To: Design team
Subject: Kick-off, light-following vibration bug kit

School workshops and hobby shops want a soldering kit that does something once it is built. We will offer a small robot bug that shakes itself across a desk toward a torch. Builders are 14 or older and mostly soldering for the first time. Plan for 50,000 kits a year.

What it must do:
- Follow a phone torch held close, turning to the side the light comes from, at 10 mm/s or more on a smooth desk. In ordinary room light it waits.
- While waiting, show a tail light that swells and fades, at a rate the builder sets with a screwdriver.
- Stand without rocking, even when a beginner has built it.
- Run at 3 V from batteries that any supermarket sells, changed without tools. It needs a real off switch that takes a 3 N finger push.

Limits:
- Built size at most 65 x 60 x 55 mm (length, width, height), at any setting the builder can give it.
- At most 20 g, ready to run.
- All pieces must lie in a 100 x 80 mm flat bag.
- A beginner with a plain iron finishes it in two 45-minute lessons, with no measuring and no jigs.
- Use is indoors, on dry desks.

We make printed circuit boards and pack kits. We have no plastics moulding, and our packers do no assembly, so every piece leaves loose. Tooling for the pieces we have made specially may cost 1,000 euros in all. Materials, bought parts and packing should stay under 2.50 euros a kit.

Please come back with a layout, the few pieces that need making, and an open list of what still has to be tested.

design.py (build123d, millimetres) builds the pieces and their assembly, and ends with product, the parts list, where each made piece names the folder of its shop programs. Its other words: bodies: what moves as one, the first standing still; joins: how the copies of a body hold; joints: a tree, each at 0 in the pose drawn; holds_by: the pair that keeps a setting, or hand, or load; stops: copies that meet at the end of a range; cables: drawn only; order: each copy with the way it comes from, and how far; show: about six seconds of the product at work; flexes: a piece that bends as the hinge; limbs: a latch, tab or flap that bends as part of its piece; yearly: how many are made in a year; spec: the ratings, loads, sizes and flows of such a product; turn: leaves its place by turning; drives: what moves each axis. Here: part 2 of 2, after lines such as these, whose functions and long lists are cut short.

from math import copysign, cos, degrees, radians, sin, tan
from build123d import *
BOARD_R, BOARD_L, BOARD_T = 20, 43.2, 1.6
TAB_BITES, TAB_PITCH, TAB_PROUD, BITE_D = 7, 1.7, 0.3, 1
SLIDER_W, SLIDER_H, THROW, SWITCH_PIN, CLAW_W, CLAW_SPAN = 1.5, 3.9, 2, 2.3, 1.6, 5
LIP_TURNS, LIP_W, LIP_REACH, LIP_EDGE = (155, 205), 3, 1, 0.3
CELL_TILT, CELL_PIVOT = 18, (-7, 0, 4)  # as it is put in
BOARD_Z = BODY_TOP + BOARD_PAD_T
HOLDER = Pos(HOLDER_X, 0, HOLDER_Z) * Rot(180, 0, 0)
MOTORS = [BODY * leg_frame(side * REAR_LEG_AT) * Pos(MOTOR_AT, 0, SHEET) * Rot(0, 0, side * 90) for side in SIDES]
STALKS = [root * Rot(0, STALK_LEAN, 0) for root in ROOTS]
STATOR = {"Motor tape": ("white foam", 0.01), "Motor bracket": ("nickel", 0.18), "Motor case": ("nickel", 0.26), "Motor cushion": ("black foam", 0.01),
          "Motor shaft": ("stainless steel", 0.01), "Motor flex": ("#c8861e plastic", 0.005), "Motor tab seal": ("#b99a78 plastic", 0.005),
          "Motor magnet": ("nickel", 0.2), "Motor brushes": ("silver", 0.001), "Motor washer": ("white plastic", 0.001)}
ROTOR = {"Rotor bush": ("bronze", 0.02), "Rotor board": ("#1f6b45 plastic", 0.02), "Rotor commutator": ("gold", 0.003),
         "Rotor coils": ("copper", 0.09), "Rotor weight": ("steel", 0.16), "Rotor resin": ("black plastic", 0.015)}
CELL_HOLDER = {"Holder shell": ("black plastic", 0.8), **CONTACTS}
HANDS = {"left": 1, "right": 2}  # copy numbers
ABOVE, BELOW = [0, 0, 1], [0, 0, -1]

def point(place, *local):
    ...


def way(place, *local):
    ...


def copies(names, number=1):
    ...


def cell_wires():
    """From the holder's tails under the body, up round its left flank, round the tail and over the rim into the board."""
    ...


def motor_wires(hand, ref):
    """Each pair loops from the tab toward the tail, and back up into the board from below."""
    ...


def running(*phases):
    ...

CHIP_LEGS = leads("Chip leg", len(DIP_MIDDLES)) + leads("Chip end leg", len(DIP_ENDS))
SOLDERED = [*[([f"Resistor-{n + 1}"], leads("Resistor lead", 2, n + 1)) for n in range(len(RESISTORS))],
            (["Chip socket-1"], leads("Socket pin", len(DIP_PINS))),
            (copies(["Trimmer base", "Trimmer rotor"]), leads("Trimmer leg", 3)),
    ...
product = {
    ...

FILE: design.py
    # No gearing. The motor's own ratings at 3 V: 11,000 rpm, and 0.6 mN m an ampere at 75 mA running and 120 mA starting; lifting the weight takes 0.004 mN m
    "drives": [{"joint": f"{hand} motor", "by": copies(["Motor magnet", "Rotor coils"], n), "rated": 0.00004, "peak": 0.00007, "speed": 66000} for hand, n in HANDS.items()],
    "cables": [*cell_wires(), *motor_wires("left", "J3"), *motor_wires("right", "J2")],
    "order": [
        {"group": "circuit", "steps": [
            {"put": ["Board-1"]},
            *[{"put": part + its_leads, "from": ABOVE, "travel": 15} for part, its_leads in SOLDERED],
            {"put": ["Chip-1", *CHIP_LEGS], "from": ABOVE, "travel": 10},
            *[{"put": [f"Sleeve-{n}"], "from": way(stalk, 0, 0, 1), "travel": 25} for n, stalk in zip(HANDS.values(), STALKS)]]},
        {"put": ["Body-1"]},
        # The clear body's two holes are the marks: each pad goes between them, and the holder's pins under them
        {"put": ["Holder pad-1"], "from": BELOW, "travel": 25},
        # The pins are bent outward and their wires soldered on before the holder comes near the PVC
        {"put": copies(CELL_HOLDER), "from": BELOW, "travel": 25},
        *[{"put": copies([*STATOR, *ROTOR], n), "from": way(motor, 0, 0, 1), "travel": 15} for n, motor in zip(HANDS.values(), MOTORS)],
        {"put": ["Board pad-1"], "from": ABOVE, "travel": 10},
        # The board is held upright on its tail, with both faces free and clear of the PVC, while the six wires are put through and soldered;
        # only then is it laid down on the pad, its lobes over the body's
        {"put": ["@circuit"], "turn": {"at": [-BOARD_R - TAB_PROUD, 0, BOARD_Z], "axis": [0, -1, 0], "angle": 90}, "path": [[0, 0, 20]]},
        # The cell is slid under the lips at a tilt and pressed in past the prongs; it comes out only when a fingernail pushes them back
        {"put": ["Cell-1"], "turn": {"at": point(HOLDER, *CELL_PIVOT), "axis": [0, 1, 0], "angle": CELL_TILT},
         "path": [way(HOLDER * Rot(0, -CELL_TILT, 0), 3 * LIP_REACH, 0, 0), [0, 0, -20]]},
    ],
    "show": [
        {"move": {"left antenna": 20, "right antenna": 20, "trimmer": 30}, "seconds": 0.8},
        {"move": {"switch": THROW}, "seconds": 0.4},
        {"light": True, "seconds": 0.5},
        {"light": False, "seconds": 0.1},
        *running(["left"], ["right"], ["left", "right"]),
        {"light": True, "seconds": 0.5},
    ],
    "spec": {
        "grams": 16.5,
        "volts": 3,
        # A finger on the switch, and each rotor's unbalance at speed
        "loads": [{"on": "Switch slider-1", "newtons": 3, "way": [1, 0, 0]},
                  *[{"on": f"Motor case-{n}", "newtons": 0.55, "way": way(motor, 0, 1, 0)} for n, motor in zip(HANDS.values(), MOTORS)]],
    },
}
